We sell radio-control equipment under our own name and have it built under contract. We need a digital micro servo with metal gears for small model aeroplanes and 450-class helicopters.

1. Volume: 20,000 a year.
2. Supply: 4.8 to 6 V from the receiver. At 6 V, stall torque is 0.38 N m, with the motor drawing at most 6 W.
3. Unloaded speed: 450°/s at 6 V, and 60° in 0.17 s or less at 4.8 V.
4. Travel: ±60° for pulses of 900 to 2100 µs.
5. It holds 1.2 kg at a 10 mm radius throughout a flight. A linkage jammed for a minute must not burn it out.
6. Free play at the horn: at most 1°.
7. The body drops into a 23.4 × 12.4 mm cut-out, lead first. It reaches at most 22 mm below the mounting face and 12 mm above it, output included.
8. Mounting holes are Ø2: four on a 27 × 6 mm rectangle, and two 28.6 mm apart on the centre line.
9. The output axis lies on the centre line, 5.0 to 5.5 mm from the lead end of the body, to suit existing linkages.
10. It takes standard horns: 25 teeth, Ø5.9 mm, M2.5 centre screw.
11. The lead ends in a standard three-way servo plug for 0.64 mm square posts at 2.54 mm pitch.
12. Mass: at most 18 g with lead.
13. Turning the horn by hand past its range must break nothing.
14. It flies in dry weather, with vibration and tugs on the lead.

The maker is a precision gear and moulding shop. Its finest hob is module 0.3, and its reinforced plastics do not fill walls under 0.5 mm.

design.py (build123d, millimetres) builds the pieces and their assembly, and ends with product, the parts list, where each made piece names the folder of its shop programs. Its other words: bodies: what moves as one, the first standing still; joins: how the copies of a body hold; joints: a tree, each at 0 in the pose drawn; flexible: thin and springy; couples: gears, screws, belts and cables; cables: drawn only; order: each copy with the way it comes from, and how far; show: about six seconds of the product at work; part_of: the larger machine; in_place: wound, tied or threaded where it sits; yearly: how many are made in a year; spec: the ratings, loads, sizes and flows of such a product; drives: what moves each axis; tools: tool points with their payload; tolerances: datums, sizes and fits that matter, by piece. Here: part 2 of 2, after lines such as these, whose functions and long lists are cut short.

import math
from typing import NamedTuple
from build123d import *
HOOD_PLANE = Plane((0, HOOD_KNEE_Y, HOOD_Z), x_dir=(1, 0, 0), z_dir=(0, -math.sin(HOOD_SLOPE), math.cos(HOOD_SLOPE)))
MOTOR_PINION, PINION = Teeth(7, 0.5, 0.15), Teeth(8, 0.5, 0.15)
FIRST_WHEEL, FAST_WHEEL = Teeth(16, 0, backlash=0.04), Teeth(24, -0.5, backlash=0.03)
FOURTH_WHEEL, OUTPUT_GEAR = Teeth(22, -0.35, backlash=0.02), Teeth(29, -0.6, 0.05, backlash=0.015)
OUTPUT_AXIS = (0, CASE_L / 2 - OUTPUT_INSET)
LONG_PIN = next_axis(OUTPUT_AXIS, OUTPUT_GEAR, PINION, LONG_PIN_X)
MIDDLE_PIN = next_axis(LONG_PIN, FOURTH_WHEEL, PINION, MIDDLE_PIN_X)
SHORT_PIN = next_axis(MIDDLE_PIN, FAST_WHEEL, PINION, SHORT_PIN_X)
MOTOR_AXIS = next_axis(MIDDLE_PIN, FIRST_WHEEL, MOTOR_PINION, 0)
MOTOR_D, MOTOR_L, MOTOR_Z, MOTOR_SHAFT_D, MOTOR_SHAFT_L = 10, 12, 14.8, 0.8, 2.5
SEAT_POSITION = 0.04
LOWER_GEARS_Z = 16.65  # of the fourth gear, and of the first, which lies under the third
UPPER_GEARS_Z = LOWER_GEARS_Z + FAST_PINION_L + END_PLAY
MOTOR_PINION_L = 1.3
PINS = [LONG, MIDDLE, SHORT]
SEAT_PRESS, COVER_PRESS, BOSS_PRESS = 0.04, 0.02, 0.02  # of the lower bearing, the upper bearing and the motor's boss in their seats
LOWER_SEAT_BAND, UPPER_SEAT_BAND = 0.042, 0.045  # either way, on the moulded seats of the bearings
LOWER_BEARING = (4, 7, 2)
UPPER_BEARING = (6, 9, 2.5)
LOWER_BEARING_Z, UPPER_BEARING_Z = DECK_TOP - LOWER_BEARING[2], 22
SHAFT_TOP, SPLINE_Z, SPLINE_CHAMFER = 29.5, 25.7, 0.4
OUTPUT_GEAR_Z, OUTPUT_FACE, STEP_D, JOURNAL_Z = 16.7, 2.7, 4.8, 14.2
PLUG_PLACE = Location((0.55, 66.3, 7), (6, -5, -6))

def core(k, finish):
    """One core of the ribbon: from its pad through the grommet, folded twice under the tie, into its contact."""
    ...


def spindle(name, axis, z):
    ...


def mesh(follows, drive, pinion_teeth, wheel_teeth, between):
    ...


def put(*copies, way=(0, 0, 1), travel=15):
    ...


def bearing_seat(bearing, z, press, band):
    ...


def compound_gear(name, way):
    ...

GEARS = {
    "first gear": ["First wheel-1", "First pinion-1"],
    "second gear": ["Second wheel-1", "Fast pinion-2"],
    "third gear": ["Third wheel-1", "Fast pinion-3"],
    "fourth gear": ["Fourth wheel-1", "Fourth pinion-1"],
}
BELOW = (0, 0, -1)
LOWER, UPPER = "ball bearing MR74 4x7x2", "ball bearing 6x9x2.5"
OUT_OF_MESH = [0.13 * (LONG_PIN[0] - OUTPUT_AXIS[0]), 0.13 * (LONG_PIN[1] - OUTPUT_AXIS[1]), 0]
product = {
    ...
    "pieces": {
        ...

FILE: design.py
        "Lower bearing inner ring": {"bought": LOWER, "material": "bearing steel 100Cr6", "finish": "steel", "grams": 0.09},
        "Lower bearing outer ring": {"bought": LOWER, "material": "bearing steel 100Cr6", "finish": "steel", "grams": 0.16},
        "Upper bearing inner ring": {"bought": UPPER, "material": "bearing steel 100Cr6", "finish": "steel", "grams": 0.17},
        "Upper bearing outer ring": {"bought": UPPER, "material": "bearing steel 100Cr6", "finish": "steel", "grams": 0.28},
        "Long pin": {"bought": "hardened and ground steel pin 1.2x10", "material": "bearing steel 100Cr6", "finish": "steel"},
        "Middle pin": {"bought": "hardened and ground steel pin 1x9", "material": "bearing steel 100Cr6", "finish": "steel"},
        "Short pin": {"bought": "hardened and ground steel pin 1x4.8", "material": "bearing steel 100Cr6", "finish": "steel"},
        "Plug housing": {"bought": "JR servo plug housing, 3 ways at 2.54 mm", "material": "PA6", "finish": "white plastic", "grams": 0.2},
        "Plug contact": {"bought": "JR servo plug crimp contact, 3 A", "material": "phosphor bronze", "finish": "brass", "grams": 0.06},
        "Twist tie": {"bought": "foil twist tie 4 mm", "material": "PET", "finish": "#e2c04a brass", "grams": 0.05, "flexible": True},
    },
    "bodies": {
        "case": ["Middle shell-1"],
        # The inner rings only slide on the shaft, and turn with it by friction
        "output": ["Output shaft-1", "Lower bearing inner ring-1", "Upper bearing inner ring-1", "Potentiometer rotor-1"],
        **GEARS,
        "rotor": ["Motor rotor-1", "Motor pinion-1"],
    },
    "joins": [
        *[[*pair, "press"] for pair in GEARS.values()],
        # A light push fit, which the moulding's scatter may undo; the pocket's floor and the shaft's shoulder shut the bearing in
        ["Lower bearing outer ring-1", "Gear deck-1", "press"],
        ["Upper bearing outer ring-1", "Top cover-1", "press"],
        *[[f"{name} pin-1", "Gear deck-1", "press"] for name in ("Long", "Middle", "Short")],
        ["Motor pinion-1", "Motor rotor-1", "press"],
        ["Potentiometer rotor-1", "Output shaft-1", "press"],
        ["Motor can-1", "Gear deck-1", "press"],
        # Heat-conducting silicone beds the motor in the shell, which cools it
        ["Motor can-1", "Middle shell-1", "glue"],
        ["Potentiometer-1", "Gear deck-1", "glue"],
        ["Motor can-1", "Control board-1", "solder"],
        ["Potentiometer-1", "Control board-1", "solder"],
        ["Hood label-1", "Top cover-1", "glue"],
        *[["Date seal-1", part, "glue"] for part in ("Bottom cover-1", "Middle shell-1")],
        *[[f"Plug contact-{n}", "Plug housing-1", "snap"] for n in (1, 2, 3)],
    ],
    "joints": [
        {**spindle("output", OUTPUT_AXIS, OUTPUT_GEAR_Z), "range": [-60, 60]},
        spindle("fourth gear", LONG_PIN, LOWER_GEARS_Z),
        spindle("third gear", MIDDLE_PIN, UPPER_GEARS_Z),
        spindle("second gear", SHORT_PIN, UPPER_GEARS_Z),
        spindle("first gear", MIDDLE_PIN, LOWER_GEARS_Z),
        spindle("rotor", MOTOR_AXIS, MOTOR_Z),
    ],
    "couples": [
        mesh("fourth gear", "output", PINION, OUTPUT_GEAR, ["Fourth pinion-1", "Output shaft-1"]),
        mesh("third gear", "fourth gear", PINION, FOURTH_WHEEL, ["Fast pinion-3", "Fourth wheel-1"]),
        mesh("second gear", "third gear", PINION, FAST_WHEEL, ["Fast pinion-2", "Third wheel-1"]),
        mesh("first gear", "second gear", PINION, FAST_WHEEL, ["First pinion-1", "Second wheel-1"]),
        mesh("rotor", "first gear", MOTOR_PINION, FIRST_WHEEL, ["Motor pinion-1", "First wheel-1"]),
    ],
    # At 6 V: 3.2 mN m at stall x 205 x 0.59 efficiency = 0.38 N m, a third of it lasting.
    # U1 holds the speed to 450 degrees a second; at 4.8 V the motor gives 410.
    "drives": [{"joint": "output", "by": ["Motor can-1", "Motor rotor-1"], "rated": 0.125, "peak": 0.38, "speed": 450, "brake": False}],
    "tools": [{"on": "Output shaft-1", "at": [*OUTPUT_AXIS, SHAFT_TOP], "payload_kg": 1.2}],
    # Supply: 4.8 to 6 V from the receiver, 1 A at stall, on the red and brown cores to J1; bridge, copper and plug bear 2 A.
    # Logic: 3.3 V, 10 mA, from the regulator U2, for the controller U1 and the potentiometer.
    # Command: pulses of 900 to 2100 microseconds on the orange core to U1.
    # Motor: H-bridge Q1 to Q4, through the motor's own tags in the board. Potentiometer: its three legs in the board, wiper to U1's converter.
    # Off the track, R11 pulls the wiper low, and U1 creeps back into the range.
    # Stall: when the wiper has stood still for a second under full drive, U1 drives for only a ninth of the time, 0.33 A rms and 0.67 W.
    # There is no brake, fuse or stop button: taking the supply away stops the motor.
    "cables": [core(-1, "#8a4a38 plastic"), core(0, "#d23a32 plastic"), core(1, "#ee7d4e plastic")],
    "order": [
        # The potentiometer goes on in the open, centred by the shaft's tail, and is bonded where it then stands
        {"group": "deck", "steps": [
            {"put": ["Gear deck-1"]},
            put("Lower bearing outer ring-1", "Lower bearing inner ring-1"),
            put("Middle pin-1", "Short pin-1"),
            {"group": "motor", "steps": [{"put": ["Motor can-1", "Motor rotor-1"]}, put("Motor pinion-1", travel=5)]},
            put("@motor", way=BELOW),
            put("Output shaft-1", travel=20),
            put("Potentiometer-1", "Potentiometer rotor-1", way=BELOW),
        ]},
        {"put": ["Middle shell-1"]},
        put("@deck", travel=20),
        # The board is soldered in place. It brings the lead, with grommet and plug already on it; both are put further on
        put("Control board-1", way=BELOW, travel=5),
        compound_gear("first gear", BELOW),
        put("@first gear"),
        # The bores of the fourth and the third gear are sized last: reamed with carbide from the stub's end once the wheel is on, and gauged on a pin
        compound_gear("fourth gear", (0, 0, 1)),
        {"put": ["@fourth gear"], "path": [OUT_OF_MESH, [12, 0, 0]]},
        put("Long pin-1"),
        compound_gear("second gear", BELOW),
        put("@second gear"),
        compound_gear("third gear", (0, 0, 1)),
        put("@third gear"),
        {"group": "cover", "steps": [{"put": ["Top cover-1"]}, put("Upper bearing outer ring-1", "Upper bearing inner ring-1", way=BELOW)]},
        # The shaft's land guides the cover before it meets the pins
        put("@cover"),
        put("Grommet-1", way=BELOW),
        put("Bottom cover-1", way=BELOW),
        put(*(f"Case screw-{n}" for n in (1, 2, 3, 4)), way=BELOW, travel=25),
        put("Hood label-1", way=tuple(HOOD_PLANE.z_dir), travel=10),
        put("Date seal-1", way=(0, -1, 0), travel=10),
        put("Plug housing-1"),
        put(*(f"Plug contact-{n}" for n in (1, 2, 3)), way=tuple(-PLUG_PLACE.y_axis.direction)),
        {"put": ["Twist tie-1"], "in_place": "wound"},
    ],
    "show": [
        {"move": {"output": 60}, "seconds": 1.5},
        {"move": {"output": -60}, "seconds": 2.5},
        {"move": {"output": 20}, "seconds": 1.2},
        {"move": {"output": 0}, "seconds": 0.8},
    ],
    "tolerances": {
        "Top cover": {"features": [
            *({"at": [*pin.axis, pin.cover_z + 0.5], "position": SEAT_POSITION} for pin in PINS),
            bearing_seat(UPPER_BEARING, UPPER_BEARING_Z, COVER_PRESS, UPPER_SEAT_BAND),
        ]},
        "Gear deck": {"features": [
            *({"at": at, "position": SEAT_POSITION} for at in (*([*pin.axis, pin.deck_z - 0.5] for pin in PINS), [*MOTOR_AXIS, MOTOR_Z + 0.5])),
            bearing_seat(LOWER_BEARING, LOWER_BEARING_Z, SEAT_PRESS, LOWER_SEAT_BAND),
        ]},
        "Motor pinion": {"features": [{"at": [0, 0, MOTOR_PINION_L / 2], "size": "JS5"}]},
    },
    "part_of": "model aircraft",  # whose receiver feeds and commands it
    "spec": {"grams": 16, "volts": 6, "watts": 6, "loads": [{"joint": "output", "newton_metres": 0.38}]},
}
